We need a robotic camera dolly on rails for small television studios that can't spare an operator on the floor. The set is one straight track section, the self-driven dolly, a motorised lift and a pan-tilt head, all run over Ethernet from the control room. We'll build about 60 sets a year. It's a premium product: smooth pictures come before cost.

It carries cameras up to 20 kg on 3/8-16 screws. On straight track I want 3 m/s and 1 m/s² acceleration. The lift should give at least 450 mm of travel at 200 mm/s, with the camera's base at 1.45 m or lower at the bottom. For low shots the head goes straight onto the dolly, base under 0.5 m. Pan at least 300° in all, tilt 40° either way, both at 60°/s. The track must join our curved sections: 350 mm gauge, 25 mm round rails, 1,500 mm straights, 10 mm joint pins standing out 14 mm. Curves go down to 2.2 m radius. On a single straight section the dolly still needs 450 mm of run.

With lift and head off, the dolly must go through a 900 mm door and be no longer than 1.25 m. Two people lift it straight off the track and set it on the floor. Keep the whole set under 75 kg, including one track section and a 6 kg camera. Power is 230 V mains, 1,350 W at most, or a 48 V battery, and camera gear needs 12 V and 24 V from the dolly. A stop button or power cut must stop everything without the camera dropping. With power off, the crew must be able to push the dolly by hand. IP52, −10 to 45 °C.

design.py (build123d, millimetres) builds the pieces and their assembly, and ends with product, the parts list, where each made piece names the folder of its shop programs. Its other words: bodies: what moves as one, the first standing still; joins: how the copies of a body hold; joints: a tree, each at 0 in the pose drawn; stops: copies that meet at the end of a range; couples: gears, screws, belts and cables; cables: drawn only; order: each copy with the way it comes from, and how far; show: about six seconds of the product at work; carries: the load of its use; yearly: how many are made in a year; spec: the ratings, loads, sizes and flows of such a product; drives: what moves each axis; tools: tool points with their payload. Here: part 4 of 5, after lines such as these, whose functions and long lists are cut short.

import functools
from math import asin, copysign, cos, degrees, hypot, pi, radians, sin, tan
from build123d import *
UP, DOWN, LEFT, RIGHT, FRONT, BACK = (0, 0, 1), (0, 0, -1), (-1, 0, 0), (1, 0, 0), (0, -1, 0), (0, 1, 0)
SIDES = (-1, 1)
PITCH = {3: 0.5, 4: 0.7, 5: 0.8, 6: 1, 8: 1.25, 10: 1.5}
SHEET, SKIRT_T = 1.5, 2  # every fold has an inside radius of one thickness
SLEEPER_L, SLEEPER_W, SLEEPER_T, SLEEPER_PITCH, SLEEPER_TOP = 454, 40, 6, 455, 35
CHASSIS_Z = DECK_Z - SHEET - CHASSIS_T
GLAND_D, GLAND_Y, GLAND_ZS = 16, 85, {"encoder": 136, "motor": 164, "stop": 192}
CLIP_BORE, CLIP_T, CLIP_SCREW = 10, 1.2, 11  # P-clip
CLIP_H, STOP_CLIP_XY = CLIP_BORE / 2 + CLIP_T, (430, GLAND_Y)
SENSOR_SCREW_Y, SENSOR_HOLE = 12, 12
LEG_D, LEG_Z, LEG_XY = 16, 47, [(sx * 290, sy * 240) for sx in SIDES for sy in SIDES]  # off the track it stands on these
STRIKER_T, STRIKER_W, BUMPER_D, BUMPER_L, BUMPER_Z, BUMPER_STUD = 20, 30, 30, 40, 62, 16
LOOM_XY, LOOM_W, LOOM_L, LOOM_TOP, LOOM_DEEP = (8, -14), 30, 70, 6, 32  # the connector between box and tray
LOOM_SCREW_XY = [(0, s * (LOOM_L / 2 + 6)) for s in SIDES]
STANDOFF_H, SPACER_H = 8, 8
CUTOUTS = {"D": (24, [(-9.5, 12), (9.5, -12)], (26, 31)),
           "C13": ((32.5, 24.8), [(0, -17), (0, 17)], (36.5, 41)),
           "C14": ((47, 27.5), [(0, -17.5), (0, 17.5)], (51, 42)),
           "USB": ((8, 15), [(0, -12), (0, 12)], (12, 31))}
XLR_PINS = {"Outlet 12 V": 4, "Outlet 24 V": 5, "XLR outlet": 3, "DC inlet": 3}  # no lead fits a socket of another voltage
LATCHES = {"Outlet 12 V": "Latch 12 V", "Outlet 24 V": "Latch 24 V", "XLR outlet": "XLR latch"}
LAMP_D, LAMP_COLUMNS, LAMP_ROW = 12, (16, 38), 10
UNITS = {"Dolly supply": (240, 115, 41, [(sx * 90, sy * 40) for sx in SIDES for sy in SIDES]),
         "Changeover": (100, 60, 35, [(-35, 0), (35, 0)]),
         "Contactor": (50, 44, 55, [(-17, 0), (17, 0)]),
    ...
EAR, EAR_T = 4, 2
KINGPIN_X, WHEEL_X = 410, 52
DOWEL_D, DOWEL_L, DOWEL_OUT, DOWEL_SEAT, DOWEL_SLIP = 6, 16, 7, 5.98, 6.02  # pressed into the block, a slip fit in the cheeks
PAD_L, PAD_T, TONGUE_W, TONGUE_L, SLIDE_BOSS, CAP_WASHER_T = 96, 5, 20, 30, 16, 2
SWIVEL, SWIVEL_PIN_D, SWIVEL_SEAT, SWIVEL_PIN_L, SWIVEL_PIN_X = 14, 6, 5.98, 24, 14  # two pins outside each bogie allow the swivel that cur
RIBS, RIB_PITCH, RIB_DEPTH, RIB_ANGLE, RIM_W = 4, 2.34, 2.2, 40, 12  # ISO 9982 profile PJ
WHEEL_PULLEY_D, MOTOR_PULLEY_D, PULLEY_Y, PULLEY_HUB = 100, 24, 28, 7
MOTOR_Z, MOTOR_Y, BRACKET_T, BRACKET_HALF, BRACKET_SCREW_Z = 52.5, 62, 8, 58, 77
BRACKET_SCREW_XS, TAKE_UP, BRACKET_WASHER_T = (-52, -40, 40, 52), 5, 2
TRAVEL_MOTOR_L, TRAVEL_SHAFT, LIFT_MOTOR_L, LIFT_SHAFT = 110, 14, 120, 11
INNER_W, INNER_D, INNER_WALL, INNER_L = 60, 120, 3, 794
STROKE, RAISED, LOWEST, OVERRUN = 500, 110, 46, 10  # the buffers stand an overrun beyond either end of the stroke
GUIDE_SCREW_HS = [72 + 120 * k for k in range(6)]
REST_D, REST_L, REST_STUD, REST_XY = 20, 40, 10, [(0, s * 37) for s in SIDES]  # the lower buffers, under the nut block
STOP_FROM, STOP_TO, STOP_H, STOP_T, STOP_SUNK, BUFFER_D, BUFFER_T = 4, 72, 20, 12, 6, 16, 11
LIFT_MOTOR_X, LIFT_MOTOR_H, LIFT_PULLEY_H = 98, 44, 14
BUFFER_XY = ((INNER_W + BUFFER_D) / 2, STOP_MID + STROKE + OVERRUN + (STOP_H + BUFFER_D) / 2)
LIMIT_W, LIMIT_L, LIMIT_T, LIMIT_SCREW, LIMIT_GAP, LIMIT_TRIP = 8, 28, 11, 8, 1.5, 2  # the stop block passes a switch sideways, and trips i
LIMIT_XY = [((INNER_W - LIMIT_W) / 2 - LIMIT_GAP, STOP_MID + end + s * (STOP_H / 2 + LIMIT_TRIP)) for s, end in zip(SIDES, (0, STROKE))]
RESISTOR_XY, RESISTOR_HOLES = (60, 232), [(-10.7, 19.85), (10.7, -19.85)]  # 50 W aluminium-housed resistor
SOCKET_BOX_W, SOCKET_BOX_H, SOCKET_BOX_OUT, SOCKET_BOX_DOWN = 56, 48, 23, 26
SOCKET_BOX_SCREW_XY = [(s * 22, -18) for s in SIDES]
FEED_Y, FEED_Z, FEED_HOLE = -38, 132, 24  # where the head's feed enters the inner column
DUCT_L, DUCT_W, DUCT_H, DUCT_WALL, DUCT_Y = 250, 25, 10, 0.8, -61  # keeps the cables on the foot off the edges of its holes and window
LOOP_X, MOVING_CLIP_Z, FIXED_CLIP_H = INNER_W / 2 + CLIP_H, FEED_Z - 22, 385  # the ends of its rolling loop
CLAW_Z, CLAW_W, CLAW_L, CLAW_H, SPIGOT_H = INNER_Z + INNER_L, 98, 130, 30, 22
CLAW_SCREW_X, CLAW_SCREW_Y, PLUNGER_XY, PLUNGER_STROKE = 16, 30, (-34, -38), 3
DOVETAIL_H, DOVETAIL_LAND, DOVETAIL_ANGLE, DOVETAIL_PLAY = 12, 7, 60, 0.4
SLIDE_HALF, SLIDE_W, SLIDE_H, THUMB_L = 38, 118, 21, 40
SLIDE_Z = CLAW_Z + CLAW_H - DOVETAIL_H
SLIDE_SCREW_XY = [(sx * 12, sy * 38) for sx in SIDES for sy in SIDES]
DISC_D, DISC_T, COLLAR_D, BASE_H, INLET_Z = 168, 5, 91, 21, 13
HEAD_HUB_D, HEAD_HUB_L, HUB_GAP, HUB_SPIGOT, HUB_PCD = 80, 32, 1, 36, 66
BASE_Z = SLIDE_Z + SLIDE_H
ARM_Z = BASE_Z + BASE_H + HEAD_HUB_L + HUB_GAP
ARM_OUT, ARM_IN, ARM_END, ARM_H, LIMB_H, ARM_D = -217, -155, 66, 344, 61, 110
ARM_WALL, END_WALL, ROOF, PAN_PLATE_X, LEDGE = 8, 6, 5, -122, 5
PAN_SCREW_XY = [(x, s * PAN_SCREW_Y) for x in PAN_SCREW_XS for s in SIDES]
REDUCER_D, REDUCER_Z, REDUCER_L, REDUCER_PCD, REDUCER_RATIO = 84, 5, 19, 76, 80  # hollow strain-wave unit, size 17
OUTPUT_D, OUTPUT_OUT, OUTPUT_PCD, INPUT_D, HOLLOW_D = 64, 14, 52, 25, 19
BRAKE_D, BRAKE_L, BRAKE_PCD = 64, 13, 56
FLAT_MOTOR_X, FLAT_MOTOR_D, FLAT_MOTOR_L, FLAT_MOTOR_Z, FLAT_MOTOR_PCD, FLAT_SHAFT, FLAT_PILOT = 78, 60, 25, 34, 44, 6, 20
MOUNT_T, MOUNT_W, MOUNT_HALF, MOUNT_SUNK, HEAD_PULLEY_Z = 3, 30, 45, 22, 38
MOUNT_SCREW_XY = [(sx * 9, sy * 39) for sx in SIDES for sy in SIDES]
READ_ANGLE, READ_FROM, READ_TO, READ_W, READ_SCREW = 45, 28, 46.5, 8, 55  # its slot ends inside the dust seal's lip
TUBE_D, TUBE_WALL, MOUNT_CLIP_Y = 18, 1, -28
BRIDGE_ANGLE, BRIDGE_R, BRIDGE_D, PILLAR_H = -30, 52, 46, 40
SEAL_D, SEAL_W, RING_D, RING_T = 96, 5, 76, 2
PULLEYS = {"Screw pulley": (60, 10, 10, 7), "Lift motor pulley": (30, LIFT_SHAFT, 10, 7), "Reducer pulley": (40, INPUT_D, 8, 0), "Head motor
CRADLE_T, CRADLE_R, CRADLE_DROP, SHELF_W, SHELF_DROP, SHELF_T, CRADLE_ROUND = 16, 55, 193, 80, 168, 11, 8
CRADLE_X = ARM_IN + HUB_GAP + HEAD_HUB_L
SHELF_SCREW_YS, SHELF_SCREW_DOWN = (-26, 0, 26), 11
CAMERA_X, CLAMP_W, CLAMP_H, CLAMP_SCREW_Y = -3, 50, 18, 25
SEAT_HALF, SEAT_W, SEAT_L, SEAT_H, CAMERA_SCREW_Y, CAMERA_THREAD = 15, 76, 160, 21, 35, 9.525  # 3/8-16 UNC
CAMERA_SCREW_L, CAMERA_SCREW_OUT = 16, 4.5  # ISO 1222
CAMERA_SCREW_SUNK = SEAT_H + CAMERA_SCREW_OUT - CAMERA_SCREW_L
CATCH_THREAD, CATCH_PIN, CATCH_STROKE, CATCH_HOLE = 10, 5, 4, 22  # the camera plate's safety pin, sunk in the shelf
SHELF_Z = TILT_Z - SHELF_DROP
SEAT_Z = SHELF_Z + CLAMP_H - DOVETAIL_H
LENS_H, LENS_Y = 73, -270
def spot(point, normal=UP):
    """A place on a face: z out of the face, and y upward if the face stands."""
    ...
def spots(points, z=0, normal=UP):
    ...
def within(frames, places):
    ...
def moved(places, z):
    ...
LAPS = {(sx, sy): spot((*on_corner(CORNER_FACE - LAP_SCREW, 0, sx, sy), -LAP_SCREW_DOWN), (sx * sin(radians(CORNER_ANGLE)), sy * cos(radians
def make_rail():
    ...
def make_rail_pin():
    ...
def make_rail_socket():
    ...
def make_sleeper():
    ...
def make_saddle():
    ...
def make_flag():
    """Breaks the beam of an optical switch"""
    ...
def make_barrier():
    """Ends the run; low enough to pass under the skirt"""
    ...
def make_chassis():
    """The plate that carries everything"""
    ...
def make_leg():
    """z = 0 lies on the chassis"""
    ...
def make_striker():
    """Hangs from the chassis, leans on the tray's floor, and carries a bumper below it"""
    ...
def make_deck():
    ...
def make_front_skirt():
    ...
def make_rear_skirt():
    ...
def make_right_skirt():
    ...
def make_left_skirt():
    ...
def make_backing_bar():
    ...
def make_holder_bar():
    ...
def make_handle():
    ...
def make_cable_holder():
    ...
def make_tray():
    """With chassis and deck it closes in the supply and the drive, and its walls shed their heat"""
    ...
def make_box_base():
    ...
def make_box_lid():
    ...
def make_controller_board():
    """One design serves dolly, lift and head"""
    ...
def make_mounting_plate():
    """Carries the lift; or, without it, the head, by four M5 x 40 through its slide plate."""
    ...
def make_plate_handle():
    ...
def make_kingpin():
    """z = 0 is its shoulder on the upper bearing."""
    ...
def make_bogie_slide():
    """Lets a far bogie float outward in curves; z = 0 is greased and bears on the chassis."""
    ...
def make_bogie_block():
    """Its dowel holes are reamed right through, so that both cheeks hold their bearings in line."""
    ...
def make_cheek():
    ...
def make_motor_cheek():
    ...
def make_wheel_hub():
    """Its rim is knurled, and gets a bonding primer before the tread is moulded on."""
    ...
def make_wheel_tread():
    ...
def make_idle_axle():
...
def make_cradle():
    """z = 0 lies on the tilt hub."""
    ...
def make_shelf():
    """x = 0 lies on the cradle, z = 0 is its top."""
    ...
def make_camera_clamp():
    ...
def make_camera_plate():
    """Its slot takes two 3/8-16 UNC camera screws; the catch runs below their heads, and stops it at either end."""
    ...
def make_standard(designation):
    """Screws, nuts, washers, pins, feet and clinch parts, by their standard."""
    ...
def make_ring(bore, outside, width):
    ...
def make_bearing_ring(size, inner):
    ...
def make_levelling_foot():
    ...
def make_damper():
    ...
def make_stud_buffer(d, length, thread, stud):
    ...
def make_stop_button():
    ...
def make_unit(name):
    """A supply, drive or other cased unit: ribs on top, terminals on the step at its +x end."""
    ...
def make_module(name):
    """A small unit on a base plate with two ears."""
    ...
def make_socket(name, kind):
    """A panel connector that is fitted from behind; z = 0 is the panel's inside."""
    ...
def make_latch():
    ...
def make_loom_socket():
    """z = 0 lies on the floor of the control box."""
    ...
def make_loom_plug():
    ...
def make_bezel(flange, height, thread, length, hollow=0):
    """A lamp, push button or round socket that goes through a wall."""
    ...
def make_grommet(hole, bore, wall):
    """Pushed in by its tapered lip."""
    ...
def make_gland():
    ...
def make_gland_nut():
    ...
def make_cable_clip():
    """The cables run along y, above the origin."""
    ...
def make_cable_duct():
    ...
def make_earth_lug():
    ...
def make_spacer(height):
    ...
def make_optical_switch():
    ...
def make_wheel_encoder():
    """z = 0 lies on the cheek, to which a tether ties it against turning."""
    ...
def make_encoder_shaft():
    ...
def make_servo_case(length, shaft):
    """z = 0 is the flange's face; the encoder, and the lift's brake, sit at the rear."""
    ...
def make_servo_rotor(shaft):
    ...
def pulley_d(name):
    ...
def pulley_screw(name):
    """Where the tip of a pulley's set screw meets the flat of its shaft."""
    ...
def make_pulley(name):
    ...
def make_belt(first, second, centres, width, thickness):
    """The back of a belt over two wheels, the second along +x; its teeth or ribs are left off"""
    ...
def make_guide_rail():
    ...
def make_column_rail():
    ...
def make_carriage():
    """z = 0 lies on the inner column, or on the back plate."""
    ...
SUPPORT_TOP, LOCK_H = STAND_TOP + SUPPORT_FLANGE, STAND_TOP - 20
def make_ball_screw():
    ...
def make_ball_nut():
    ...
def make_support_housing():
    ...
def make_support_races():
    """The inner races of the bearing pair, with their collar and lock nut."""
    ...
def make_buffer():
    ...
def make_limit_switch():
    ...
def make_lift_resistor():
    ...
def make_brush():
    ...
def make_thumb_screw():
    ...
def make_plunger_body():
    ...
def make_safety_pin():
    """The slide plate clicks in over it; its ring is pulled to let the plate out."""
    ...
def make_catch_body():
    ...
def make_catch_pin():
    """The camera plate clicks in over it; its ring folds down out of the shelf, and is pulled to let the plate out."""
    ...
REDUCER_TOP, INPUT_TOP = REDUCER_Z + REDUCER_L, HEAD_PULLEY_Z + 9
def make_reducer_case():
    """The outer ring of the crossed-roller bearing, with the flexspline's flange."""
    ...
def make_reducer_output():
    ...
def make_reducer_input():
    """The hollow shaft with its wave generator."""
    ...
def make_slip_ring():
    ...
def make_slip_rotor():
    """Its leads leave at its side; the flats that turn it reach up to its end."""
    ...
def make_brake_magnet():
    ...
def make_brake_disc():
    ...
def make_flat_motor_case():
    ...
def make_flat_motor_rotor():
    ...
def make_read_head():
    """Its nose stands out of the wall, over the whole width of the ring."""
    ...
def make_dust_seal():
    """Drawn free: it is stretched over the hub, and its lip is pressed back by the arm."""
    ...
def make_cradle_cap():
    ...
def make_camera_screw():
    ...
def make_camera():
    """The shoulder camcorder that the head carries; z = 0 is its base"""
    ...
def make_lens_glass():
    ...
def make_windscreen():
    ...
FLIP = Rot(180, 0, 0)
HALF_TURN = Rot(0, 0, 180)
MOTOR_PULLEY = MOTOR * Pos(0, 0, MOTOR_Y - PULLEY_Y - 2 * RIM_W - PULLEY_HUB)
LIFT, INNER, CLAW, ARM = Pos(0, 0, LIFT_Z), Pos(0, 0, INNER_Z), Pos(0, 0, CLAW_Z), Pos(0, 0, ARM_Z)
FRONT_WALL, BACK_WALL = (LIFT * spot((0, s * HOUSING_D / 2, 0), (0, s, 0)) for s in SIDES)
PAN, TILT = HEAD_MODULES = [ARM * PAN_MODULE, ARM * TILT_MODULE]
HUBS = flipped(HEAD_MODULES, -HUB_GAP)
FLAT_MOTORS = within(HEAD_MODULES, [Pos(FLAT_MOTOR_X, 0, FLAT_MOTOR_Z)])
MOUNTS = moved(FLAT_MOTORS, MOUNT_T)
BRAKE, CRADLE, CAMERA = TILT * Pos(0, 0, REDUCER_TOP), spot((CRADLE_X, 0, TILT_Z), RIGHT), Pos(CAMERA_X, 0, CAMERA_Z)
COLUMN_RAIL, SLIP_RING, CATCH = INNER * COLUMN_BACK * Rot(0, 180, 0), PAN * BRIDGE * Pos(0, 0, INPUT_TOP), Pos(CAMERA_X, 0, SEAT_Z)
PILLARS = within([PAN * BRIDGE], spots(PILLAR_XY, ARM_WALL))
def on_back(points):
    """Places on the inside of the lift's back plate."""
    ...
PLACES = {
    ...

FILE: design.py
    "Buffer": on_back([BUFFER_XY]), "Buffer screw": moved(on_back([BUFFER_XY]), BUFFER_T - 6),
    "Lift resistor": on_back([RESISTOR_XY]), "Resistor screw": within(on_back([RESISTOR_XY]), spots(RESISTOR_HOLES, EAR_T)), "Column grommet": [INNER * FEED * Pos(0, 0, -INNER_WALL)],
    "Limit switch": on_back(LIMIT_XY), "Limit screw": within([BACK_WALL], spots(LIMIT_SCREW_XY)),
    "Socket box": [INNER * SOCKET_BOX], "Socket box screw": within([INNER * SOCKET_BOX], spots(SOCKET_BOX_SCREW_XY, SOCKET_BOX_OUT - 6)), "Round socket": within([INNER * SOCKET_BOX], BOX_PORTS),
    "Claw": [CLAW], "Claw screw": within([CLAW], CLAW_HOLES), "Safety pin": [Pos(*PLUNGER_XY, SLIDE_Z)], "Plunger body": [Pos(*PLUNGER_XY, SLIDE_Z)],
    "Thumb screw": [spot((-SLIDE_HALF - THUMB_L, 0, SLIDE_Z + DOVETAIL_LAND / 2), LEFT), spot((CAMERA_X + SEAT_HALF + THUMB_L, 0, SEAT_Z + DOVETAIL_LAND / 2), RIGHT)],

    "Slide plate": [Pos(0, 0, SLIDE_Z)], "Slide screw": spots(SLIDE_SCREW_XY, SLIDE_Z, DOWN),
    "Head base": [Pos(0, 0, BASE_Z)], "Base screw": spots(HUB_XY, BASE_Z, DOWN), "Head inlet": [spot((0, COLLAR_D / 2, BASE_Z + INLET_Z), BACK)],
    "Hub": HUBS, "Hub screw": within(HUBS, spots(OUTPUT_XY, HEAD_HUB_L - 11)), "Encoder ring": HUBS, "Cable tube": [PAN],
    "Slip ring": [SLIP_RING], "Slip rotor": [SLIP_RING], "Cable bridge": [PAN * BRIDGE * Pos(0, 0, ARM_WALL + PILLAR_H)], "Bridge spacer": PILLARS, "Bridge screw": moved(PILLARS, PILLAR_H + SHEET),
    "Read head": within(HEAD_MODULES, [READ_HEAD]), "Read head screw": within(HEAD_MODULES, [READ_HEAD * Pos(READ_SCREW, 0, ARM_WALL + 2)]),
    "Arm": [ARM], "Arm cover": [ARM], "Cover screw": within([ARM], ARM_COVER_HOLES), "Arm plug": [ARM * ARM_PLUG],
    "Pan plate": [ARM], "Pan screw": spots(PAN_SCREW_XY, ARM_Z + LIMB_H),
    "Reducer case": HEAD_MODULES, "Reducer output": HEAD_MODULES, "Reducer input": HEAD_MODULES, "Reducer screw": within(HEAD_MODULES, spots(REDUCER_XY, REDUCER_Z + 15.5)),
    "Brake magnet": [BRAKE], "Brake disc": [BRAKE], "Brake screw": within([BRAKE], spots(BRAKE_XY, BRAKE_L - 5)),
    "Motor mount": MOUNTS, "Mount washer": within(MOUNTS, spots(MOUNT_SCREW_XY, -MOUNT_SUNK)), "Mount screw": within(MOUNTS, spots(MOUNT_SCREW_XY, 0.5 - MOUNT_SUNK)),
    "Head motor": FLAT_MOTORS, "Head rotor": FLAT_MOTORS, "Head motor screw": within(MOUNTS, spots(FLAT_MOTOR_XY)),
    "Reducer pulley": moved(HEAD_MODULES, HEAD_PULLEY_Z), "Head motor pulley": moved(FLAT_MOTORS, HEAD_PULLEY_Z - FLAT_MOTOR_Z), "Head belt": moved(HEAD_MODULES, HEAD_PULLEY_Z + 5),
    "Head drive": within([ARM], HEAD_DRIVES), "Dust seal": [TILT * FLIP],
    "Cradle": [CRADLE], "Cradle screw": within([CRADLE], spots(HUB_XY, CRADLE_T)), "Cradle cap": [CRADLE * Pos(0, 0, CRADLE_T)],
    "Shelf": [Pos(CRADLE_X + CRADLE_T, 0, SHELF_Z)], "Shelf screw": within([CRADLE], spots([(y, -SHELF_DROP - SHELF_SCREW_DOWN) for y in SHELF_SCREW_YS], 6, DOWN)),
    "Camera clamp": [Pos(CAMERA_X, 0, SHELF_Z)], "Clamp screw": spots([(CAMERA_X, s * CLAMP_SCREW_Y) for s in SIDES], SEAT_Z),
    "Camera plate": [Pos(CAMERA_X, 0, SEAT_Z)], "Camera screw": spots([(CAMERA_X, s * CAMERA_SCREW_Y) for s in SIDES], SEAT_Z + CAMERA_SCREW_SUNK, DOWN), "Catch body": [CATCH], "Catch pin": [CATCH],
    "Camera": [CAMERA], "Lens glass": [CAMERA * spot((3, LENS_Y + 22, LENS_H), FRONT)], "Windscreen": [CAMERA * spot((-84, -125, 216), FRONT)],
}
PLACES["Cable clip"] = [spot((*STOP_CLIP_XY, CHASSIS_Z), DOWN) * Rot(0, 0, -90), on_back([(-LOOP_X, FIXED_CLIP_H)])[0] * HALF_TURN, INNER * MOVING_CLIP,
                        *within(MOUNTS, [Pos(0, MOUNT_CLIP_Y, 0) * Rot(0, 0, -90)])]
PLACES["Clip screw"] = within(PLACES["Cable clip"], [Pos(CLIP_SCREW, 0, 2 * CLIP_T)])
PLACES.update({latch: PLACES[outlet] for outlet, latch in LATCHES.items()})
PLACES["Network socket"] += within([BACK_WALL], BACK_SOCKETS)
PLACES["Mains inlet"] += [BACK_WALL * BACK_INLET]
PLACES["DC inlet"] += [BACK_WALL * BACK_DC]
PLACES["Pulley screw"] = [MOTOR_PULLEY * spot((0, 1 - TRAVEL_SHAFT / 2 - 6, PULLEY_HUB / 2), FRONT)] + [place * pulley_screw(name) * Pos(0, 0, 6) for name in PULLEYS for place in PLACES[name]]

# Set screws, and the screws of bogies, lift drive and head modules, go in with medium threadlocker
STANDARD = {
    "ISO4026 M4x5": ["Joiner screw"], "ISO4026 M4x8": ["Joint screw"], "ISO4026 M5x5": ["Arm plug"], "ISO4026 M5x8": ["Axle set screw"], "ISO4026 M4x6": ["Pulley screw"],
    "ISO4762 M3x6": ["Carriage screw"], "ISO4762 M3x12": ["Brake screw", "Mount screw"], "ISO4762 M3x20": ["Reducer screw", "Socket box screw"],
    "ISO4762 M4x14": ["Rail screw"], "ISO4762 M4x16": ["Hub screw"], "ISO4762 M4x20": ["Support screw", "Saddle screw"],
    "ISO4762 M5x10": ["Tray screw", "Buffer screw"], "ISO4762 M5x16": ["Servo screw", "Stand screw"], "ISO4762 M5x20": ["Bracket screw", "Nut screw", "Shelf screw", "Stop screw"],
    "ISO4762 M5x35": ["Bar screw", "Cleat bolt"], "ISO4762 M5x40": ["Tension screw"], "ISO4762 M6x20": ["Damper screw"], "ISO4762 M6x30": ["Barrier screw"], "ISO4762 M6x40": ["Handle screw"],
    "ISO7380 M3x6": ["Switch screw", "Lid screw", "Socket screw", "Board screw", "Module screw", "Read head screw", "Resistor screw", "Clip screw", "Loom screw", "Tether screw", "Bridge screw"],
    "ISO7380 M3x8": ["Side screw", "Cover screw"], "ISO7380 M3x10": ["Lift socket screw", "Limit screw", "Back carriage screw"], "ISO7380 M3x12": ["Cap screw"],
    "ISO7380 M4x8": ["Lap screw", "Unit screw", "Guard screw"], "ISO7380 M4x6": ["Flag screw"],
    "ISO7380 M4x12": ["Skirt screw", "Box screw", "Back screw", "Earth screw"], "ISO7380 M5x12": ["Block screw"], "ISO7380 M5x16": ["Holder screw"], "ISO7380 M8x12": ["End screw"],
    "ISO10642 M3x8": ["Head motor screw"], "ISO10642 M4x10": ["Claw screw"], "ISO10642 M4x12": ["Guide screw"], "ISO10642 M5x16": ["Wall screw", "Clamp screw"],
    "ISO10642 M5x20": ["Cheek screw"], "ISO10642 M5x25": ["Cradle screw"], "ISO10642 M5x30": ["Slide screw", "Base screw"], "ISO10642 M5x60": ["Pan screw"],
    "ISO10642 M6x25": ["Loop screw", "Leg screw", "Striker screw"], "ISO10642 M8x20": ["Lift screw"], "ISO10642 M10x25": ["Plate screw"],
    "ISO4032 M6": ["Foot nut"], "ISO4035 M12x1": ["Panel nut"], "ISO7040 M10": ["Kingpin nut"],
    "ISO7089 M3": ["Mount washer"], "ISO7089 M5": ["Tension washer", "Cleat washer", "Stand washer"], "ISO7089 M8": ["End washer"],
    "CLINCH M3": ["Lid nut", "Converter nut"], "CLINCH M4": ["Lap nut", "Earth nut"], "STANDOFF M3x8": ["Standoff"], f"ISO2338 {SWIVEL_PIN_D}x{SWIVEL_PIN_L}": ["Swivel pin"], f"FOOT {LEG_D}x3": ["Leg foot"],
    f"ISO2338 {DOWEL_D}x{DOWEL_L}": ["Cheek dowel"],
}
# These clamp less than their own diameter, and are bought with a nylon locking patch on the thread; the earth screws have their serrated washers
PATCHED = ["Flag screw", "Skirt screw", "Lap screw", "Tray screw", "Unit screw", "Switch screw", "Box screw", "Lid screw", "Loom screw", "Socket screw", "Board screw", "Module screw", "Clip screw",
           "End screw", "Tether screw", "Guard screw", "Side screw", "Block screw", "Resistor screw", "Claw screw", "Cover screw", "Read head screw", "Bridge screw"]
DESIGNATION = {name: designation for designation, used_as in STANDARD.items() for name in used_as}


def copies(name, piece=None):
    piece = piece or make_standard(DESIGNATION[name])
    return [place * piece for place in PLACES[name]]


if __name__ == "__main__":
    assembly = Compound(children=[
        *copies("Rail", make_rail()),  # Rail
        *copies("Sleeper", make_sleeper()),  # Sleeper
        *copies("Saddle", make_saddle()),  # Saddle
        *copies("Levelling foot", make_levelling_foot()),  # Levelling foot
        *copies("Flag", make_flag()),  # Flag
        *copies("Rail pin", make_rail_pin()),  # Rail pin
        *copies("Rail socket", make_rail_socket()),  # Rail socket
        *copies("Joiner screw"),  # Joiner screw
        *copies("Joint screw"),  # Joint screw
        *copies("Saddle screw"),  # Saddle screw
        *copies("Foot nut"),  # Foot nut
        *copies("Flag screw"),  # Flag screw
        *copies("Barrier", make_barrier()),  # Barrier
        *copies("Barrier screw"),  # Barrier screw
        *copies("Chassis", make_chassis()),  # Chassis
        *copies("Leg", make_leg()),  # Leg
        *copies("Leg foot"),  # Leg foot
        *copies("Leg screw"),  # Leg screw
        *copies("Striker", make_striker()),  # Striker
        *copies("Striker screw"),  # Striker screw
        *copies("Bumper", make_stud_buffer(BUMPER_D, BUMPER_L, 8, BUMPER_STUD)),  # Bumper
        *copies("Deck", make_deck()),  # Deck
        *copies("Front skirt", make_front_skirt()),  # Front skirt
        *copies("Rear skirt", make_rear_skirt()),  # Rear skirt
        *copies("Right skirt", make_right_skirt()),  # Right skirt
        *copies("Left skirt", make_left_skirt()),  # Left skirt
        *copies("Skirt screw"),  # Skirt screw
        *copies("Lap nut"),  # Lap nut
        *copies("Lap screw"),  # Lap screw
        *copies("Backing bar", make_backing_bar()),  # Backing bar
        *copies("Holder bar", make_holder_bar()),  # Holder bar
        *copies("Bar screw"),  # Bar screw
        *copies("Handle", make_handle()),  # Handle
        *copies("Handle screw"),  # Handle screw
        *copies("Damper", make_damper()),  # Damper
        *copies("Damper screw"),  # Damper screw
        *copies("Stop button", make_stop_button()),  # Stop button
        *copies("Stop button nut", make_ring(22, 30, 5)),  # Stop button nut
        *copies("Cable holder", make_cable_holder()),  # Cable holder
        *copies("Holder screw"),  # Holder screw
        *copies("Tray", make_tray()),  # Tray
        *copies("Tray screw"),  # Tray screw
        *copies("Gland", make_gland()),  # Gland
        *copies("Gland nut", make_gland_nut()),  # Gland nut
        *copies("Sensor grommet", make_grommet(SENSOR_HOLE, 3.5, SHEET)),  # Sensor grommet
        *copies("Dolly supply", make_unit("Dolly supply")),  # Dolly supply
        *copies("Changeover", make_unit("Changeover")),  # Changeover
        *copies("Contactor", make_unit("Contactor")),  # Contactor
        *copies("Safety relay", make_unit("Safety relay")),  # Safety relay
        *copies("Dynamic brake", make_unit("Dynamic brake")),  # Dynamic brake
        *copies("Travel drive", make_unit("Travel drive")),  # Travel drive
        *copies("Braking resistor", make_unit("Braking resistor")),  # Braking resistor
        *copies("Unit screw"),  # Unit screw
        *copies("Optical switch", make_optical_switch()),  # Optical switch
        *copies("Switch screw"),  # Switch screw
        *copies("Box base", make_box_base()),  # Box base
        *copies("Box lid", make_box_lid()),  # Box lid
        *copies("Box screw"),  # Box screw
        *copies("Earth lug", make_earth_lug()),  # Earth lug
        *copies("Earth screw"),  # Earth screw
        *copies("Earth nut"),  # Earth nut
        *copies("Lid nut"),  # Lid nut
        *copies("Lid screw"),  # Lid screw
        *copies("Standoff"),  # Standoff
        *copies("Loom socket", make_loom_socket()),  # Loom socket
        *copies("Loom plug", make_loom_plug()),  # Loom plug
        *copies("Loom screw"),  # Loom screw
        *copies("Head socket", make_bezel(16, 3, LAMP_D, 9, 8)),  # Head socket
        *copies("Ethernet switch", make_module("Ethernet switch")),  # Ethernet switch
        *copies("Motion controller", make_module("Motion controller")),  # Motion controller
        *copies("Converter 24 V", make_module("Converter 24 V")),  # Converter 24 V
        *copies("Converter 12 V", make_module("Converter 12 V")),  # Converter 12 V
        *copies("Converter nut"),  # Converter nut
        *copies("XLR outlet", make_socket("XLR outlet", "D")),  # XLR outlet
        *copies("Outlet 12 V", make_socket("Outlet 12 V", "D")),  # Outlet 12 V
        *copies("Outlet 24 V", make_socket("Outlet 24 V", "D")),  # Outlet 24 V
        *copies("Mains outlet", make_socket("Mains outlet", "C13")),  # Mains outlet
        *copies("USB outlet", make_socket("USB outlet", "USB")),  # USB outlet
        *copies("Mains inlet", make_socket("Mains inlet", "C14")),  # Mains inlet
        *copies("DC inlet", make_socket("DC inlet", "D")),  # DC inlet
        *copies("Network socket", make_socket("Network socket", "D")),  # Network socket
        *copies("Socket screw"),  # Socket screw
        *copies("Lamp", make_bezel(15, 2, LAMP_D, 12)),  # Lamp
        *copies("Push button", make_bezel(16, 4, LAMP_D, 16)),  # Push button
        *copies("Panel nut"),  # Panel nut
        *copies("Controller board", make_controller_board()),  # Controller board
        *copies("Board screw"),  # Board screw
        *copies("Board spacer", make_spacer(SPACER_H)),  # Board spacer
        *copies("Module screw"),  # Module screw
        *copies("Mounting plate", make_mounting_plate()),  # Mounting plate
        *copies("Plate screw"),  # Plate screw
        *copies("Lift screw"),  # Lift screw
        *copies("Plate handle", make_plate_handle()),  # Plate handle
        *copies("Loop screw"),  # Loop screw
        *copies("Bogie block", make_bogie_block()),  # Bogie block
        *copies("Kingpin", make_kingpin()),  # Kingpin
        *copies("Kingpin bearing inner", make_bearing_ring("6001", True)),  # Kingpin bearing inner
        *copies("Kingpin bearing outer", make_bearing_ring("6001", False)),  # Kingpin bearing outer
        *copies("End washer"),  # End washer
        *copies("End screw"),  # End screw
        *copies("Kingpin pad", make_ring(13, 35, PAD_T)),  # Kingpin pad
        *copies("Bogie slide", make_bogie_slide()),  # Bogie slide
        *copies("Cap washer", make_ring(10.5, 24, CAP_WASHER_T)),  # Cap washer
        *copies("Kingpin nut"),  # Kingpin nut
        *copies("Swivel pin"),  # Swivel pin
        *copies("Motor cheek", make_motor_cheek()),  # Motor cheek
        *copies("Cheek", make_cheek()),  # Cheek
        *copies("Cheek screw"),  # Cheek screw
        *copies("Cheek dowel"),  # Cheek dowel
        *copies("Wheel bearing inner", make_bearing_ring("6901", True)),  # Wheel bearing inner
        *copies("Wheel bearing outer", make_bearing_ring("6901", False)),  # Wheel bearing outer
        *copies("Wheel hub", make_wheel_hub()),  # Wheel hub
        *copies("Wheel tread", make_wheel_tread()),  # Wheel tread
        *copies("Drive axle", make_drive_axle()),  # Drive axle
        *copies("Idle axle", make_idle_axle()),  # Idle axle
        *copies("Wheel encoder", make_wheel_encoder()),  # Wheel encoder
        *copies("Encoder shaft", make_encoder_shaft()),  # Encoder shaft
        *copies("Tether screw"),  # Tether screw
        *copies("Wheel pulley", make_wheel_pulley()),  # Wheel pulley
        *copies("Axle set screw"),  # Axle set screw
        *copies("Motor bracket", make_motor_bracket()),  # Motor bracket
        *copies("Travel motor", make_servo_case(TRAVEL_MOTOR_L, TRAVEL_SHAFT)),  # Travel motor
        *copies("Travel rotor", make_servo_rotor(TRAVEL_SHAFT)),  # Travel rotor
        *copies("Motor pulley", make_motor_pulley()),  # Motor pulley
        *copies("Bracket screw"),  # Bracket screw
        *copies("Bracket washer", make_ring(5.3, 11, BRACKET_WASHER_T)),  # Bracket washer
        *copies("Travel belt", make_belt(WHEEL_PULLEY_D, MOTOR_PULLEY_D, hypot(WHEEL_X, MOTOR_Z), RIBS * RIB_PITCH, 1.6)),  # Travel belt
        *copies("Belt guard", make_belt_guard()),  # Belt guard
        *copies("Guard screw"),  # Guard screw
        *copies("Servo screw"),  # Servo screw
        *copies("Lift foot", make_lift_foot()),  # Lift foot
        *copies("Lift front", make_lift_front()),  # Lift front
        *copies("Lift back", make_lift_back()),  # Lift back
        *copies("Lift side", make_lift_side()),  # Lift side
        *copies("Wall screw"),  # Wall screw
        *copies("Side screw"),  # Side screw
        *copies("Lift cap", make_lift_cap()),  # Lift cap
        *copies("Cap screw"),  # Cap screw
        *copies("Brush", make_brush()),  # Brush
        *copies("Guide rail", make_guide_rail()),  # Guide rail
        *copies("Guide screw"),  # Guide screw
        *copies("Carriage", make_carriage()),  # Carriage
        *copies("Carriage screw"),  # Carriage screw
        *copies("Back carriage screw"),  # Back carriage screw
        *copies("Column rail", make_column_rail()),  # Column rail
        *copies("Nut strip", make_nut_strip()),  # Nut strip
        *copies("Rail screw"),  # Rail screw
        *copies("Inner column", make_inner_column()),  # Inner column
        *copies("Nut block", make_nut_block()),  # Nut block
        *copies("Cleat", make_cleat()),  # Cleat
        *copies("Cleat washer"),  # Cleat washer
        *copies("Cleat bolt"),  # Cleat bolt
        *copies("Block screw"),  # Block screw
        *copies("Ball screw", make_ball_screw()),  # Ball screw
        *copies("Ball nut", make_ball_nut()),  # Ball nut
        *copies("Nut screw"),  # Nut screw
        *copies("Stop block", make_stop_block()),  # Stop block
        *copies("Stop screw"),  # Stop screw
        *copies("Screw stand", make_screw_stand()),  # Screw stand
        *copies("Lower buffer", make_stud_buffer(REST_D, REST_L, 6, REST_STUD)),  # Lower buffer
        *copies("Stand washer"),  # Stand washer
        *copies("Stand screw"),  # Stand screw
        *copies("Support housing", make_support_housing()),  # Support housing
        *copies("Support races", make_support_races()),  # Support races
        *copies("Support screw"),  # Support screw
        *copies("Motor stand", make_motor_stand()),  # Motor stand
        *copies("Tension washer"),  # Tension washer
        *copies("Tension screw"),  # Tension screw
        *copies("Lift motor", make_servo_case(LIFT_MOTOR_L, LIFT_SHAFT)),  # Lift motor
        *copies("Lift rotor", make_servo_rotor(LIFT_SHAFT)),  # Lift rotor
        *copies("Screw pulley", make_pulley("Screw pulley")),  # Screw pulley
        *copies("Lift motor pulley", make_pulley("Lift motor pulley")),  # Lift motor pulley
        *copies("Lift belt", make_belt(pulley_d("Screw pulley"), pulley_d("Lift motor pulley"), LIFT_MOTOR_X, 9, 1.3)),  # Lift belt
        *copies("Lift supply", make_unit("Lift supply")),  # Lift supply
        *copies("Lift changeover", make_module("Lift changeover")),  # Lift changeover
        *copies("Lift Ethernet switch", make_module("Lift Ethernet switch")),  # Lift Ethernet switch
        *copies("Lift drive", make_unit("Lift drive")),  # Lift drive
        *copies("Back screw"),  # Back screw
        *copies("Lift socket screw"),  # Lift socket screw
        *copies("Buffer", make_buffer()),  # Buffer
        *copies("Buffer screw"),  # Buffer screw
        *copies("Limit switch", make_limit_switch()),  # Limit switch
        *copies("Limit screw"),  # Limit screw
        *copies("Lift resistor", make_lift_resistor()),  # Lift resistor
        *copies("Resistor screw"),  # Resistor screw
        *copies("Column grommet", make_grommet(FEED_HOLE, FEED_HOLE - 4, INNER_WALL)),  # Column grommet
        *copies("Socket box", make_socket_box()),  # Socket box
        *copies("Socket box screw"),  # Socket box screw
        *copies("Round socket", make_bezel(18, 3, LAMP_D, 9, 8)),  # Round socket
        *copies("Claw", make_claw()),  # Claw
        *copies("Claw screw"),  # Claw screw
        *copies("Safety pin", make_safety_pin()),  # Safety pin
        *copies("Plunger body", make_plunger_body()),  # Plunger body
        *copies("Thumb screw", make_thumb_screw()),  # Thumb screw
        *copies("Slide plate", make_slide_plate()),  # Slide plate
        *copies("Slide screw"),  # Slide screw
        *copies("Head base", make_head_base()),  # Head base
        *copies("Base screw"),  # Base screw
        *copies("Head inlet", make_bezel(15, 4, LAMP_D, 9, 8)),  # Head inlet
        *copies("Hub", make_hub()),  # Hub
        *copies("Hub screw"),  # Hub screw
        *copies("Encoder ring", make_ring(OUTPUT_D + 2, RING_D - 0.1, RING_T)),  # Encoder ring
        *copies("Cable tube", make_cable_tube()),  # Cable tube
        *copies("Slip ring", make_slip_ring()),  # Slip ring
        *copies("Slip rotor", make_slip_rotor()),  # Slip rotor
        *copies("Cable bridge", make_cable_bridge()),  # Cable bridge
        *copies("Bridge spacer", make_spacer(PILLAR_H)),  # Bridge spacer
        *copies("Bridge screw"),  # Bridge screw
        *copies("Read head", make_read_head()),  # Read head
        *copies("Read head screw"),  # Read head screw
        *copies("Arm", make_arm()),  # Arm
        *copies("Arm cover", make_arm_cover()),  # Arm cover
        *copies("Cover screw"),  # Cover screw
        *copies("Arm plug"),  # Arm plug
        *copies("Pan plate", make_pan_plate()),  # Pan plate
        *copies("Pan screw"),  # Pan screw
        *copies("Reducer case", make_reducer_case()),  # Reducer case
        *copies("Reducer output", make_reducer_output()),  # Reducer output
        *copies("Reducer input", make_reducer_input()),  # Reducer input
        *copies("Reducer screw"),  # Reducer screw
        *copies("Brake magnet", make_brake_magnet()),  # Brake magnet
        *copies("Brake disc", make_brake_disc()),  # Brake disc
        *copies("Brake screw"),  # Brake screw
        *copies("Motor mount", make_motor_mount()),  # Motor mount
        *copies("Mount washer"),  # Mount washer
        *copies("Mount screw"),  # Mount screw
        *copies("Head motor", make_flat_motor_case()),  # Head motor
        *copies("Head rotor", make_flat_motor_rotor()),  # Head rotor
        *copies("Head motor screw"),  # Head motor screw
        *copies("Reducer pulley", make_pulley("Reducer pulley")),  # Reducer pulley
        *copies("Head motor pulley", make_pulley("Head motor pulley")),  # Head motor pulley
        *copies("Head belt", make_belt(pulley_d("Reducer pulley"), pulley_d("Head motor pulley"), FLAT_MOTOR_X, 6, 1.3)),  # Head belt
        *copies("Head drive", make_module("Head drive")),  # Head drive
        *copies("Dust seal", make_dust_seal()),  # Dust seal
        *copies("Cradle", make_cradle()),  # Cradle
        *copies("Cradle screw"),  # Cradle screw
        *copies("Cradle cap", make_cradle_cap()),  # Cradle cap
        *copies("Shelf", make_shelf()),  # Shelf
        *copies("Shelf screw"),  # Shelf screw
        *copies("Camera clamp", make_camera_clamp()),  # Camera clamp
        *copies("Clamp screw"),  # Clamp screw
        *copies("Catch body", make_catch_body()),  # Catch body
        *copies("Catch pin", make_catch_pin()),  # Catch pin
        *copies("Camera plate", make_camera_plate()),  # Camera plate
        *copies("Camera screw", make_camera_screw()),  # Camera screw
        *copies("Camera", make_camera()),  # Camera
        *copies("Lens glass", make_lens_glass()),  # Lens glass
        *copies("Windscreen", make_windscreen()),  # Windscreen
        *copies("XLR latch", make_latch()),  # XLR latch
        *copies("Latch 12 V", make_latch()),  # Latch 12 V
        *copies("Latch 24 V", make_latch()),  # Latch 24 V
        *copies("Pulley screw"),  # Pulley screw
        *copies("Cable clip", make_cable_clip()),  # Cable clip
        *copies("Cable duct", make_cable_duct()),  # Cable duct
        *copies("Clip screw"),  # Clip screw
    ])


# ---------------------------------------------------------------- the product

def named(name, *numbers):
    """The copies of a piece with these numbers, or all of them."""
    return [f"{name}-{k}" for k in numbers or range(1, len(PLACES[name]) + 1)]


def nth(name, k, each=1):
    """The k-th set (from 0) of a piece that comes so many to a set."""
    return named(name, *range(k * each + 1, (k + 1) * each + 1))


def every(*pieces):
    return [copy for name in pieces for copy in named(name)]


def place_of(copy):
    name, _, number = copy.rpartition("-")
    return PLACES[name][int(number) - 1]


def rounded(vector):
    return [round(v, 4) + 0 for v in vector]


def point(place, x=0, y=0, z=0):
    return rounded((place * Pos(x, y, z)).position)


def outward(place):
    return rounded(Plane(place).z_dir)


def put(copies, way, travel):
    return [{"put": copies, "from": list(way), "travel": travel}]

def fit(copies, travel=None, sign=1):
    """Steps that bring copies in along their own z, those of one direction together."""
    ways = {}
    for copy in copies:
        ways.setdefault(tuple(sign * v + 0 for v in outward(place_of(copy))), []).append(copy)
    length = DESIGNATION.get(copies[0].rpartition("-")[0], "").partition("x")[2]
    return [step for way, together in ways.items() for step in put(together, way, travel or float(length or 10) + 15)]


def group(name, steps, way, travel):
    return [{"group": name, "steps": steps}, *put(["@" + name], way, travel)]


def first(copies):
    return [{"put": copies}]


def wound(copies):
    # An endless belt is slipped over its pulleys before its motor is drawn back
    return [{"put": [copy], "in_place": "wound"} for copy in copies]


def bearing(name, k):
    return [f"{name} inner-{k}", f"{name} outer-{k}"]


def threads(places, d, depth, pitch=None, male=False):
    return [{"male": male, "d": d, "pitch": pitch or PITCH[d], "from": point(place), "to": point(place, z=-depth)} for place in places]


def bought(what, finish, grams, *thread_lists, **more):
    tapped = [thread for listed in thread_lists for thread in listed]
    return {"bought": what, "finish": finish, "grams": grams, **({"threads": tapped} if tapped else {}), **more}


MACHINED, FOLDED, EXTRUDED, TURNED = "aluminium 6061-T6", "aluminium 5052-H32", "aluminium 6063-T6", "stainless steel 303"
BLACK, ANODISED = "#333335 paint", "#2c2c2e anodised aluminium"
MADE = {
    (FOLDED, BLACK): ["Deck", "Front skirt", "Rear skirt", "Right skirt", "Left skirt", "Box base", "Box lid", "Lift side", "Arm cover", "Tray"],
    (FOLDED, "aluminium"): ["Belt guard", "Cable bridge"],
    (EXTRUDED, "aluminium"): ["Cable tube"],
    ("steel DC01", BLACK): ["Flag"],
    ("mild steel S235", BLACK): ["Cable holder"],
    (EXTRUDED, ANODISED): ["Rail", "Inner column"],
    (MACHINED, ANODISED): ["Sleeper", "Saddle", "Handle", "Mounting plate", "Plate handle", "Lift front", "Lift back", "Socket box", "Claw", "Slide plate", "Head base", "Hub", "Arm", "Pan plate",
                           "Cradle", "Shelf", "Camera clamp", "Camera plate", "Barrier", "Leg", "Striker"],
    (MACHINED, "aluminium"): ["Chassis", "Backing bar", "Holder bar", "Bogie block", "Cheek", "Motor cheek", "Wheel hub", "Wheel pulley", "Motor bracket", "Lift foot", "Nut block", "Screw stand", "Motor stand", "Motor mount",
                              "Cleat", "Nut strip"],
    (TURNED, "stainless steel"): ["Drive axle", "Idle axle", "Motor pulley"],
    ("free-cutting steel 11SMnPb30", "blackened steel"): ["Rail pin", "Rail socket", "Stop block"],
    ("steel C45", "blackened steel"): ["Kingpin"],
    ("phosphor bronze", "bronze"): ["Bogie slide"],
    ("TPU", "#d98a2b plastic"): ["Wheel tread"],
    ("acetal (POM)", "#38383a plastic"): ["Lift cap"],
    ("FR4", "green plastic"): ["Controller board"],
}
ORIGIN = [spot((0, 0, 0))]
CAMCORDER, TRAVEL_SERVO, LIFT_SERVO = "shoulder camcorder with zoom lens", "servo motor 48 V 400 W 3000 rpm 1.27 N m, 17-bit encoder", "servo motor 48 V 200 W 3000 rpm 0.64 N m, absolute encoder, power-off brake"
FLAT_SERVO, REDUCER, TILT_BRAKE = "flat brushless motor 48 V 100 W 0.28 N m with encoder", "hollow strain wave reducer, size 17, 80:1, with crossed-roller bearing and lip seals", "spring-applied brake 24 V 6 W 0.8 N m"
BALL_SCREW, GUIDE, SUPPORT_UNIT = "ball screw 16 x 10 with flange nut, ends machined", "wide miniature linear guide, size 12, lightly preloaded", "ball screw support FK12, paired angular-contact bearings"
PLUNGER, CATCH_PLUNGER = "sprung indexing plunger M6 with pull ring, pin 3 mm", "sprung indexing plunger M10 x 1 with pull ring, pin 5 mm"
MEASURING, SLIP = "hollow-shaft encoder 5 V, 5000 lines, with clamping ring and tether", "capsule slip ring 16 mm, 60 V, 2 rings of 6 A and 4 of 2 A"
CONNECTOR = "keyed, latching panel connector with crimp contacts, 250 V 25 A and signal, earth first"
STOP_BUTTON, FLANGE_THREADS = "emergency stop button 22 mm, twist release, 2 NC contacts 24 V 3 A", ", M3 metal threads in its flange"
XLRS = {name: f"XLR chassis socket, D size, {XLR_PINS[name]} pins, 50 V {amps} A" for name, amps in (("Outlet 12 V", 10), ("Outlet 24 V", 7.5), ("XLR outlet", 16))}


def unit(name, what, grams, finish="aluminium"):
    return {name: bought(what, finish, grams, threads(spots(UNITS[name][3], 0, DOWN), 4, 8))}


def socket(name, what, kind, grams):
    return {name: bought(what + FLANGE_THREADS, "black plastic", grams, threads(spots(CUTOUTS[kind][1]), 3, 4))}


def toothed(name, grams):
    teeth, bore, _, hub = PULLEYS[name]
    wall = 6 if hub else pulley_d(name) / 2 - bore / 2 - 1
    return {name: bought(f"timing pulley HTD 3M, {teeth} teeth, bored {bore}", "aluminium", grams, threads(moved([pulley_screw(name)], wall + 1), 4, wall))}


pieces = {
    **{name: {"folder": name.lower().replace(" ", "_"), "material": material, "finish": finish} for (material, finish), these in MADE.items() for name in these},
    **{name: {"bought": designation, "finish": "blackened steel"} for name, designation in DESIGNATION.items()},
    **{name: {"bought": f"{DESIGNATION[name]} with thread lock patch DIN 267-28", "finish": "blackened steel"} for name in PATCHED},
    "Leg foot": {"bought": DESIGNATION["Leg foot"], "finish": "black rubber"},
    **{f"{name} {ring}": {"bought": f"BEARING {size}"} for name, size in (("Kingpin bearing", "6001"), ("Wheel bearing", "6901")) for ring in ("inner", "outer")},
    "Levelling foot": bought("levelling foot M6, base 26", "black plastic", 14, threads([spot((0, 0, SLEEPER_TOP))], 6, 20, male=True)),
    "Kingpin pad": bought("thick washer DIN 6340, 13 x 35 x 5", "blackened steel", 32),
    "Cap washer": bought("wide washer 10.5 x 24 x 2", "blackened steel", 7),
    "Bracket washer": bought("hardened washer 5.3 x 11 x 2", "blackened steel", 1.2),
    "Damper": bought("rubber end buffer 60 x 32 x 27 with steel sleeves", "black rubber", 60),
    "Bumper": bought("polyurethane buffer 30 x 40, 90 Shore A, with M8 stud", "black rubber", 45, threads(ORIGIN, 8, BUMPER_STUD, male=True)),
    "Lower buffer": bought("polyurethane buffer 20 x 40, 90 Shore A, with M6 stud", "black rubber", 20, threads(ORIGIN, 6, REST_STUD, male=True)),
    "Stop button": bought(STOP_BUTTON, "#e0202a plastic", 40, threads(ORIGIN, 22, 12, 1.5, True)),
    "Stop button nut": bought("ring nut M22 x 1.5", "black plastic", 3, threads([spot((0, 0, 5))], 22, 5, 1.5)),
    **unit("Dolly supply", "fanless power supply, cooled through its base, 100-240 V AC to 48 V 21 A 1000 W", 1740),
    **unit("Changeover", "ideal-diode changeover 26-48 V 30 A with fuses of 25, 15 and 10 A", 160),
    **unit("Safety relay", "two-channel safety relay 24 V, 2 instant and 2 delayed contacts of 6 A", 300, "yellow plastic"),
    **unit("Contactor", "safety contactor 48 V DC 40 A, coil 24 V 3 W", 190, "grey plastic"),
    **unit("Dynamic brake", "dynamic brake unit 48 V 30 A: a relay, coil 24 V 2 W, that drops the motor onto three resistors", 210),
    **unit("Travel drive", "servo drive 24-70 V, 15 A, 45 A peak, CAN, second encoder input, brake chopper, two-channel safe stop 1", 380),
    **unit("Braking resistor", "braking resistor 5 ohm 100 W in aluminium case", 190),
    **unit("Lift supply", "enclosed power supply, 100-240 V AC to 48 V 7.3 A 350 W", 600),
    **unit("Lift drive", "servo drive 24-70 V, 7.5 A, 22 A peak, CAN, limit inputs, brake chopper, two-channel safe torque off", 330),
    "Lift changeover": bought("ideal-diode changeover 26-48 V 15 A with a fuse of 10 A", "aluminium", 50),
    "Lift resistor": bought("braking resistor 22 ohm 50 W in aluminium case", "aluminium", 35),
    "Ethernet switch": bought("Ethernet switch module, 5 ports, 12 V 2 W", "grey plastic", 60),
    "Lift Ethernet switch": bought("Ethernet switch module, 3 ports, 5 V 0.5 W", "grey plastic", 20),
    "Motion controller": bought("single-board computer with Ethernet and isolated CAN, 12 V 4 W", "grey plastic", 45),
    "Converter 24 V": bought("DC converter 18-75 V to 24 V 6.5 A, cooled through its base", "aluminium", 150),
    "Converter 12 V": bought("DC converter 18-75 V to 12 V 8.3 A, cooled through its base", "aluminium", 130),
    "Head drive": bought("miniature servo drive 12-60 V, 5 A, 10 A peak, CAN, two-channel safe torque off", "aluminium", 35),
    **{name: entry for outlet, what in XLRS.items() for name, entry in socket(outlet, what, "D", 20).items()},
    **socket("DC inlet", "XLR chassis plug, D size, 3 pins, 50 V 16 A", "D", 20), **socket("Network socket", "RJ45 chassis socket, D size", "D", 20),
    **socket("Mains outlet", "IEC 60320 C13 outlet 250 V 10 A", "C13", 14), **socket("Mains inlet", "IEC 60320 C14 inlet 250 V 10 A with switch and fuse", "C14", 30),
    **socket("USB outlet", "USB A outlet with converter, 12 V to 5 V 2 A", "USB", 10),
    **{latch: bought(XLRS[outlet] + FLANGE_THREADS, "chrome", 0.5) for outlet, latch in LATCHES.items()},
    "Loom socket": bought(CONNECTOR, "grey plastic", 45, threads(spots(LOOM_SCREW_XY, 0, DOWN), 3, LOOM_TOP)), "Loom plug": bought(CONNECTOR, "grey plastic", 45),
    "Lamp": bought("panel LED lamp M12, 3 V 10 mA", "white plastic", 6, threads(ORIGIN, LAMP_D, 12, 1, True)),
    "Push button": bought("push button M12, 24 V 1 A", "stainless steel", 8, threads(ORIGIN, LAMP_D, 16, 1, True)),
    **{name: bought("round panel socket M12, 8 poles, 60 V 6 A", finish, 10, threads(ORIGIN, LAMP_D, 9, 1, True)) for name, finish in (("Round socket", "#151515 plastic"), ("Head socket", "chrome"))},
    "Head inlet": bought("round panel plug M12, 8 poles, 60 V 6 A", "black plastic", 10, threads(ORIGIN, LAMP_D, 9, 1, True)),
    "Slip ring": bought(SLIP, "black plastic", 10), "Slip rotor": bought(SLIP, "black plastic", 8),
    "Earth lug": bought("earth ring lug M4 with serrated lock washer", "brass", 1.5),
    "Gland": bought("cable gland M16 x 1.5, grips 4 to 10 mm", "grey plastic", 7, threads(ORIGIN, GLAND_D, 8, 1.5, True)),
    "Gland nut": bought("lock nut M16 x 1.5 for a cable gland", "grey plastic", 1.5, threads([spot((0, 0, 5))], GLAND_D, 5, 1.5)),
    "Cable clip": bought("nylon P-clip for 10 mm, hole 3.4", "white plastic", 1),
    "Cable duct": bought(f"self-adhesive PVC cable duct {DUCT_W} x {DUCT_H}, open, {DUCT_L} long", "white plastic", 12, material="PVC"),
    "Sensor grommet": bought("rubber grommet for a 12 mm hole", "black rubber", 1, material="rubber"),
    "Column grommet": bought("rubber grommet for a 24 mm hole in a 3 mm wall", "black rubber", 2, material="rubber"),
    **{name: bought(f"hex spacer M3 x {height}, male and female", "brass", grams, threads([spot((0, 0, height))], 3, 6), threads(ORIGIN, 3, 4.5, male=True))
       for name, height, grams in (("Board spacer", SPACER_H, 1.5), ("Bridge spacer", PILLAR_H, 8))},
    "Wheel encoder": bought(MEASURING, "black paint", 110), "Encoder shaft": bought(MEASURING, "steel", 40),
    "Optical switch": bought("fork light barrier 5-24 V 20 mA, gap 14", "black plastic", 15, threads(spots([(0, s * SENSOR_SCREW_Y) for s in SIDES]), 3, 7)),
    "Travel motor": bought(TRAVEL_SERVO, "black paint", 1000), "Travel rotor": bought(TRAVEL_SERVO, "steel", 350),
    "Lift motor": bought(LIFT_SERVO, "black paint", 1050), "Lift rotor": bought(LIFT_SERVO, "steel", 300),
    "Travel belt": bought("ribbed belt 4 PJ 362, one of a matched pair", "black rubber", 12, material="rubber"),
    "Lift belt": bought("timing belt HTD 333-3M-9", "black rubber", 8, material="rubber"),
    "Head belt": bought("timing belt HTD 264-3M-6", "black rubber", 4, material="rubber"),
    **toothed("Screw pulley", 85), **toothed("Lift motor pulley", 25), **toothed("Reducer pulley", 17), **toothed("Head motor pulley", 18),
    "Guide rail": bought(GUIDE, "steel", 970, threads(spots([(0, h) for h in GUIDE_SCREW_HS]), 4, 7.5)),
    "Column rail": bought(GUIDE, "steel", 930),
    "Carriage": bought(GUIDE, "steel", 100, threads(spots(CARRIAGE_XY, 0, DOWN), 3, 4.5)),
    "Ball screw": bought(BALL_SCREW, "steel", 900, threads([spot((0, 0, LOCK_H), DOWN)], 12, 8, 1, True)), "Ball nut": bought(BALL_SCREW, "steel", 220),
    "Support housing": bought(SUPPORT_UNIT, "blackened steel", 190), "Support races": bought(SUPPORT_UNIT, "steel", 60, threads([spot((0, 0, -20), DOWN)], 12, 8, 1)),
    "Buffer": bought("rubber buffer 16 x 11 with steel sleeve", "black rubber", 4),
    "Limit switch": bought("inductive limit switch 5-24 V 10 mA, senses 3 mm from its side", "yellow plastic", 8, threads(spots([(0, s * LIMIT_SCREW) for s in SIDES], 0, DOWN), 3, 6)),
    "Brush": bought("brush strip 13 x 104", "#111111 plastic", 8),
    "Thumb screw": bought("knurled thumb screw M6 x 40", "stainless steel", 50, threads(ORIGIN, 6, THUMB_L, male=True)),
    "Plunger body": bought(PLUNGER, "blackened steel", 4, threads([spot((0, 0, -0.5))], 6, CLAW_H - DOVETAIL_H - 0.5, male=True)), "Safety pin": bought(PLUNGER, "blackened steel", 2),
    "Catch body": bought(CATCH_PLUNGER, "blackened steel", 7, threads([spot((0, 0, -0.5))], CATCH_THREAD, CLAMP_H - DOVETAIL_H - 0.5, 1, True)), "Catch pin": bought(CATCH_PLUNGER, "blackened steel", 5),
    "Reducer case": bought(REDUCER, "steel", 380, threads(spots(BRAKE_XY, REDUCER_TOP), 3, 6)),
    "Reducer output": bought(REDUCER, "steel", 330, threads(spots(OUTPUT_XY, -OUTPUT_OUT, DOWN), 4, 10)), "Reducer input": bought(REDUCER, "steel", 110),
    "Brake magnet": bought(TILT_BRAKE, "zinc steel", 190), "Brake disc": bought(TILT_BRAKE, "steel", 25),
    "Head motor": bought(FLAT_SERVO, "black paint", 230, threads(spots(FLAT_MOTOR_XY), 3, 6.5)), "Head rotor": bought(FLAT_SERVO, "steel", 100),
    "Encoder ring": bought("magnetic ring for an absolute encoder, 66 x 76 x 2", "dark grey plastic", 14),
    "Read head": bought("read head of an absolute ring encoder, 19 bit, 5 V 0.1 A", "black plastic", 5),
    "Dust seal": bought("polyurethane V-ring 80 x 96 x 5", "#2a8fd0 plastic", 10, material="TPU"),
    "Cradle cap": bought("soft push-in cap for a 36 mm hole", "#2a8fd0 plastic", 5, material="TPU"),
    "Camera screw": bought(f"camera screw 3/8-16 UNC x {CAMERA_SCREW_L}", "stainless steel", 14, threads(ORIGIN, CAMERA_THREAD, CAMERA_SCREW_L, 1.5875, True)),
    "Camera": bought(CAMCORDER, "#55535c plastic", 5800, threads(spots([(0, s * CAMERA_SCREW_Y) for s in SIDES], 0, DOWN), CAMERA_THREAD, CAMERA_SCREW_OUT + 1, 1.5875)),
    "Lens glass": bought(CAMCORDER, "#1f7a78 paint", 150), "Windscreen": bought(CAMCORDER, "#85858a plastic", 20),
}


def wheel_bearings(wheel):
    """The numbers of a wheel's two bearings, in the rear and the front cheek."""
    bogie, second = divmod(wheel, 2)
    return 4 * bogie + 1 + second, 4 * bogie + 4 - second


AXLES = [*named("Drive axle", 1, 2), "Idle axle-1", "Drive axle-3", *named("Idle axle", 2, 3, 4, 5)]
ALL_CHEEKS, ENCODER_KIT = every("Motor cheek", "Cheek"), every("Wheel encoder", "Tether screw")
KINGPIN_SETS = [[*(copy for name in ("Kingpin", "End washer", "End screw", "Cap washer", "Kingpin nut") for copy in nth(name, k)), *nth("Kingpin bearing inner", k, 2)] for k in range(4)]
DRIVE_KIT = [*every("Motor bracket", "Travel motor", "Bracket screw", "Bracket washer", "Travel belt", "Belt guard", "Guard screw"), *nth("Servo screw", 0, 4)]


def module_parts(k):
    """What stands still in the pan (0) or tilt (1) drive module."""
    sets = {"Reducer case": 1, "Reducer screw": 8, "Read head": 1, "Read head screw": 1, "Motor mount": 1, "Mount washer": 4, "Mount screw": 4, "Head motor": 1, "Head motor screw": 2, "Head belt": 1}
    return [copy for name, each in sets.items() for copy in nth(name, k, each)]


def output_parts(k):
    return [*nth("Reducer output", k), *nth("Hub", k), *nth("Hub screw", k, 8), *nth("Encoder ring", k)]


bodies = {
    "track": every("Rail", "Rail pin", "Rail socket", "Joiner screw", "Joint screw", "Sleeper", "Saddle", "Saddle screw", "Levelling foot", "Foot nut", "Flag", "Flag screw", "Barrier", "Barrier screw"),
    **{f"slide {k + 1}": [*KINGPIN_SETS[k], *nth("Bogie slide", k - 2), *nth("Swivel pin", k, 2)] for k in (2, 3)},
    **{f"bogie {k + 1}": [*nth("Bogie block", k), *nth("Kingpin bearing outer", k, 2), *ALL_CHEEKS[2 * k:2 * k + 2], *nth("Cheek screw", k, 8), *nth("Cheek dowel", k, 4), *nth("Wheel bearing outer", k, 4),
                          *DRIVE_KIT * (k == 0), *ENCODER_KIT * (k == 1)] for k in range(4)},
    **{f"wheel {k + 1}": [*nth("Wheel hub", k), *nth("Wheel tread", k), AXLES[k], *named("Wheel bearing inner", *wheel_bearings(k)),
                          *(nth("Wheel pulley", k) + nth("Axle set screw", k)) * (k < 2), *named("Encoder shaft") * (k == 3)] for k in range(8)},
    "travel rotor": [*every("Travel rotor", "Motor pulley"), "Pulley screw-1"],
    "ball screw": [*every("Ball screw", "Support races", "Screw pulley"), "Pulley screw-2"],
    "lift rotor": [*every("Lift rotor", "Lift motor pulley"), "Pulley screw-3"],
    "column": [*every("Inner column", "Carriage screw", "Column rail", "Nut strip", "Rail screw", "Cleat", "Block screw", "Nut block", "Cleat washer", "Cleat bolt", "Ball nut", "Nut screw",
                      "Stop block", "Stop screw", "Socket box", "Socket box screw", "Round socket", "Claw", "Claw screw", "Safety pin", "Plunger body", "Slide plate", "Slide screw",
                      "Head base", "Base screw", "Head inlet", "Column grommet", "Cable tube", "Slip ring"),
               *named("Carriage", 1, 2), "Thumb screw-1", "Cable clip-3", "Clip screw-3", *output_parts(0)],
    "arm": [*every("Arm", "Arm cover", "Cover screw", "Arm plug", "Pan plate", "Pan screw", "Brake magnet", "Brake screw", "Head drive", "Slip rotor", "Cable bridge", "Bridge spacer", "Bridge screw"),
            *module_parts(0), *module_parts(1), *named("Lamp", 3, 4, 5),
            "Controller board-3", *nth("Board screw", 2, 4), *nth("Board spacer", 1, 4), *nth("Module screw", 2, 4), *named("Cable clip", 4, 5), *named("Clip screw", 4, 5)],
    "pan input": ["Reducer input-1", "Reducer pulley-1", "Pulley screw-4"], "pan rotor": ["Head rotor-1", "Head motor pulley-1", "Pulley screw-6"],
    "tilt input": ["Reducer input-2", "Reducer pulley-2", "Pulley screw-5", "Brake disc-1"], "tilt rotor": ["Head rotor-2", "Head motor pulley-2", "Pulley screw-7"],
    "cradle": [*every("Dust seal", "Cradle", "Cradle screw", "Cradle cap", "Shelf", "Shelf screw", "Camera clamp", "Clamp screw", "Catch body", "Catch pin",
                      "Camera plate", "Camera screw", "Camera", "Lens glass", "Windscreen"),
               "Thumb screw-2", *output_parts(1)],
}
bodies["dolly"] = [copy for copy in every(*PLACES) if not any(copy in members for members in bodies.values())]

joins = [
    *[[tread, hub, "overmould"] for tread, hub in zip(named("Wheel tread"), named("Wheel hub"))],
    *[[axle, hub, "press"] for axle, hub in zip(AXLES, named("Wheel hub"))],
    *[[ring, AXLES[k], "press"] for k in range(8) for ring in named("Wheel bearing inner", *wheel_bearings(k))],
    *[[ring, ALL_CHEEKS[k // 2], "press"] for k, ring in enumerate(named("Wheel bearing outer"))],
    *[[f"Kingpin bearing {ring}-{k + 1}", f"{holder}-{k // 2 + 1}", "press"] for k in range(8) for ring, holder in (("inner", "Kingpin"), ("outer", "Bogie block"))],
    *[[nut, "Front skirt-1" if sy < 0 else "Rear skirt-1", "press"] for nut, (_, sy) in zip(named("Lap nut"), LAPS)],
    *[[copy, "Box base-1", "press"] for copy in every("Lid nut", "Standoff", "Converter nut")],
    *[[ring, hub, "glue"] for ring, hub in zip(named("Encoder ring"), named("Hub"))],
    *[[pin, "Chassis-1" if k < 4 else f"Bogie slide-{k // 2 - 1}", "press"] for k, pin in enumerate(named("Swivel pin"))],
    *[[dowel, f"Bogie block-{k // 4 + 1}", "press"] for k, dowel in enumerate(named("Cheek dowel"))],
    *[[foot, leg, "glue"] for foot, leg in zip(named("Leg foot"), named("Leg"))],
    ["Cable duct-1", "Lift foot-1", "glue"], ["Earth nut-1", "Tray-1", "press"], ["Cable tube-1", "Hub-1", "glue"], ["Slip ring-1", "Cable tube-1", "glue"], ["Brush-1", "Lift cap-1", "press"], ["Dust seal-1", "Hub-2", "press"], ["Cradle cap-1", "Cradle-1", "press"],
]


def hinge_at(name, on, moves, place, **more):
    return {"name": name, "type": "hinge", "on": on, "moves": moves, "at": point(place), "axis": outward(place), **more}


def slide_along(name, on, moves, place, axis, limits, **more):
    return {"name": name, "type": "slide", "on": on, "moves": moves, "at": point(place), "axis": list(axis), "range": limits, **more}


LIFT_ENDS = (-RAISED - OVERRUN, STROKE - RAISED + OVERRUN)
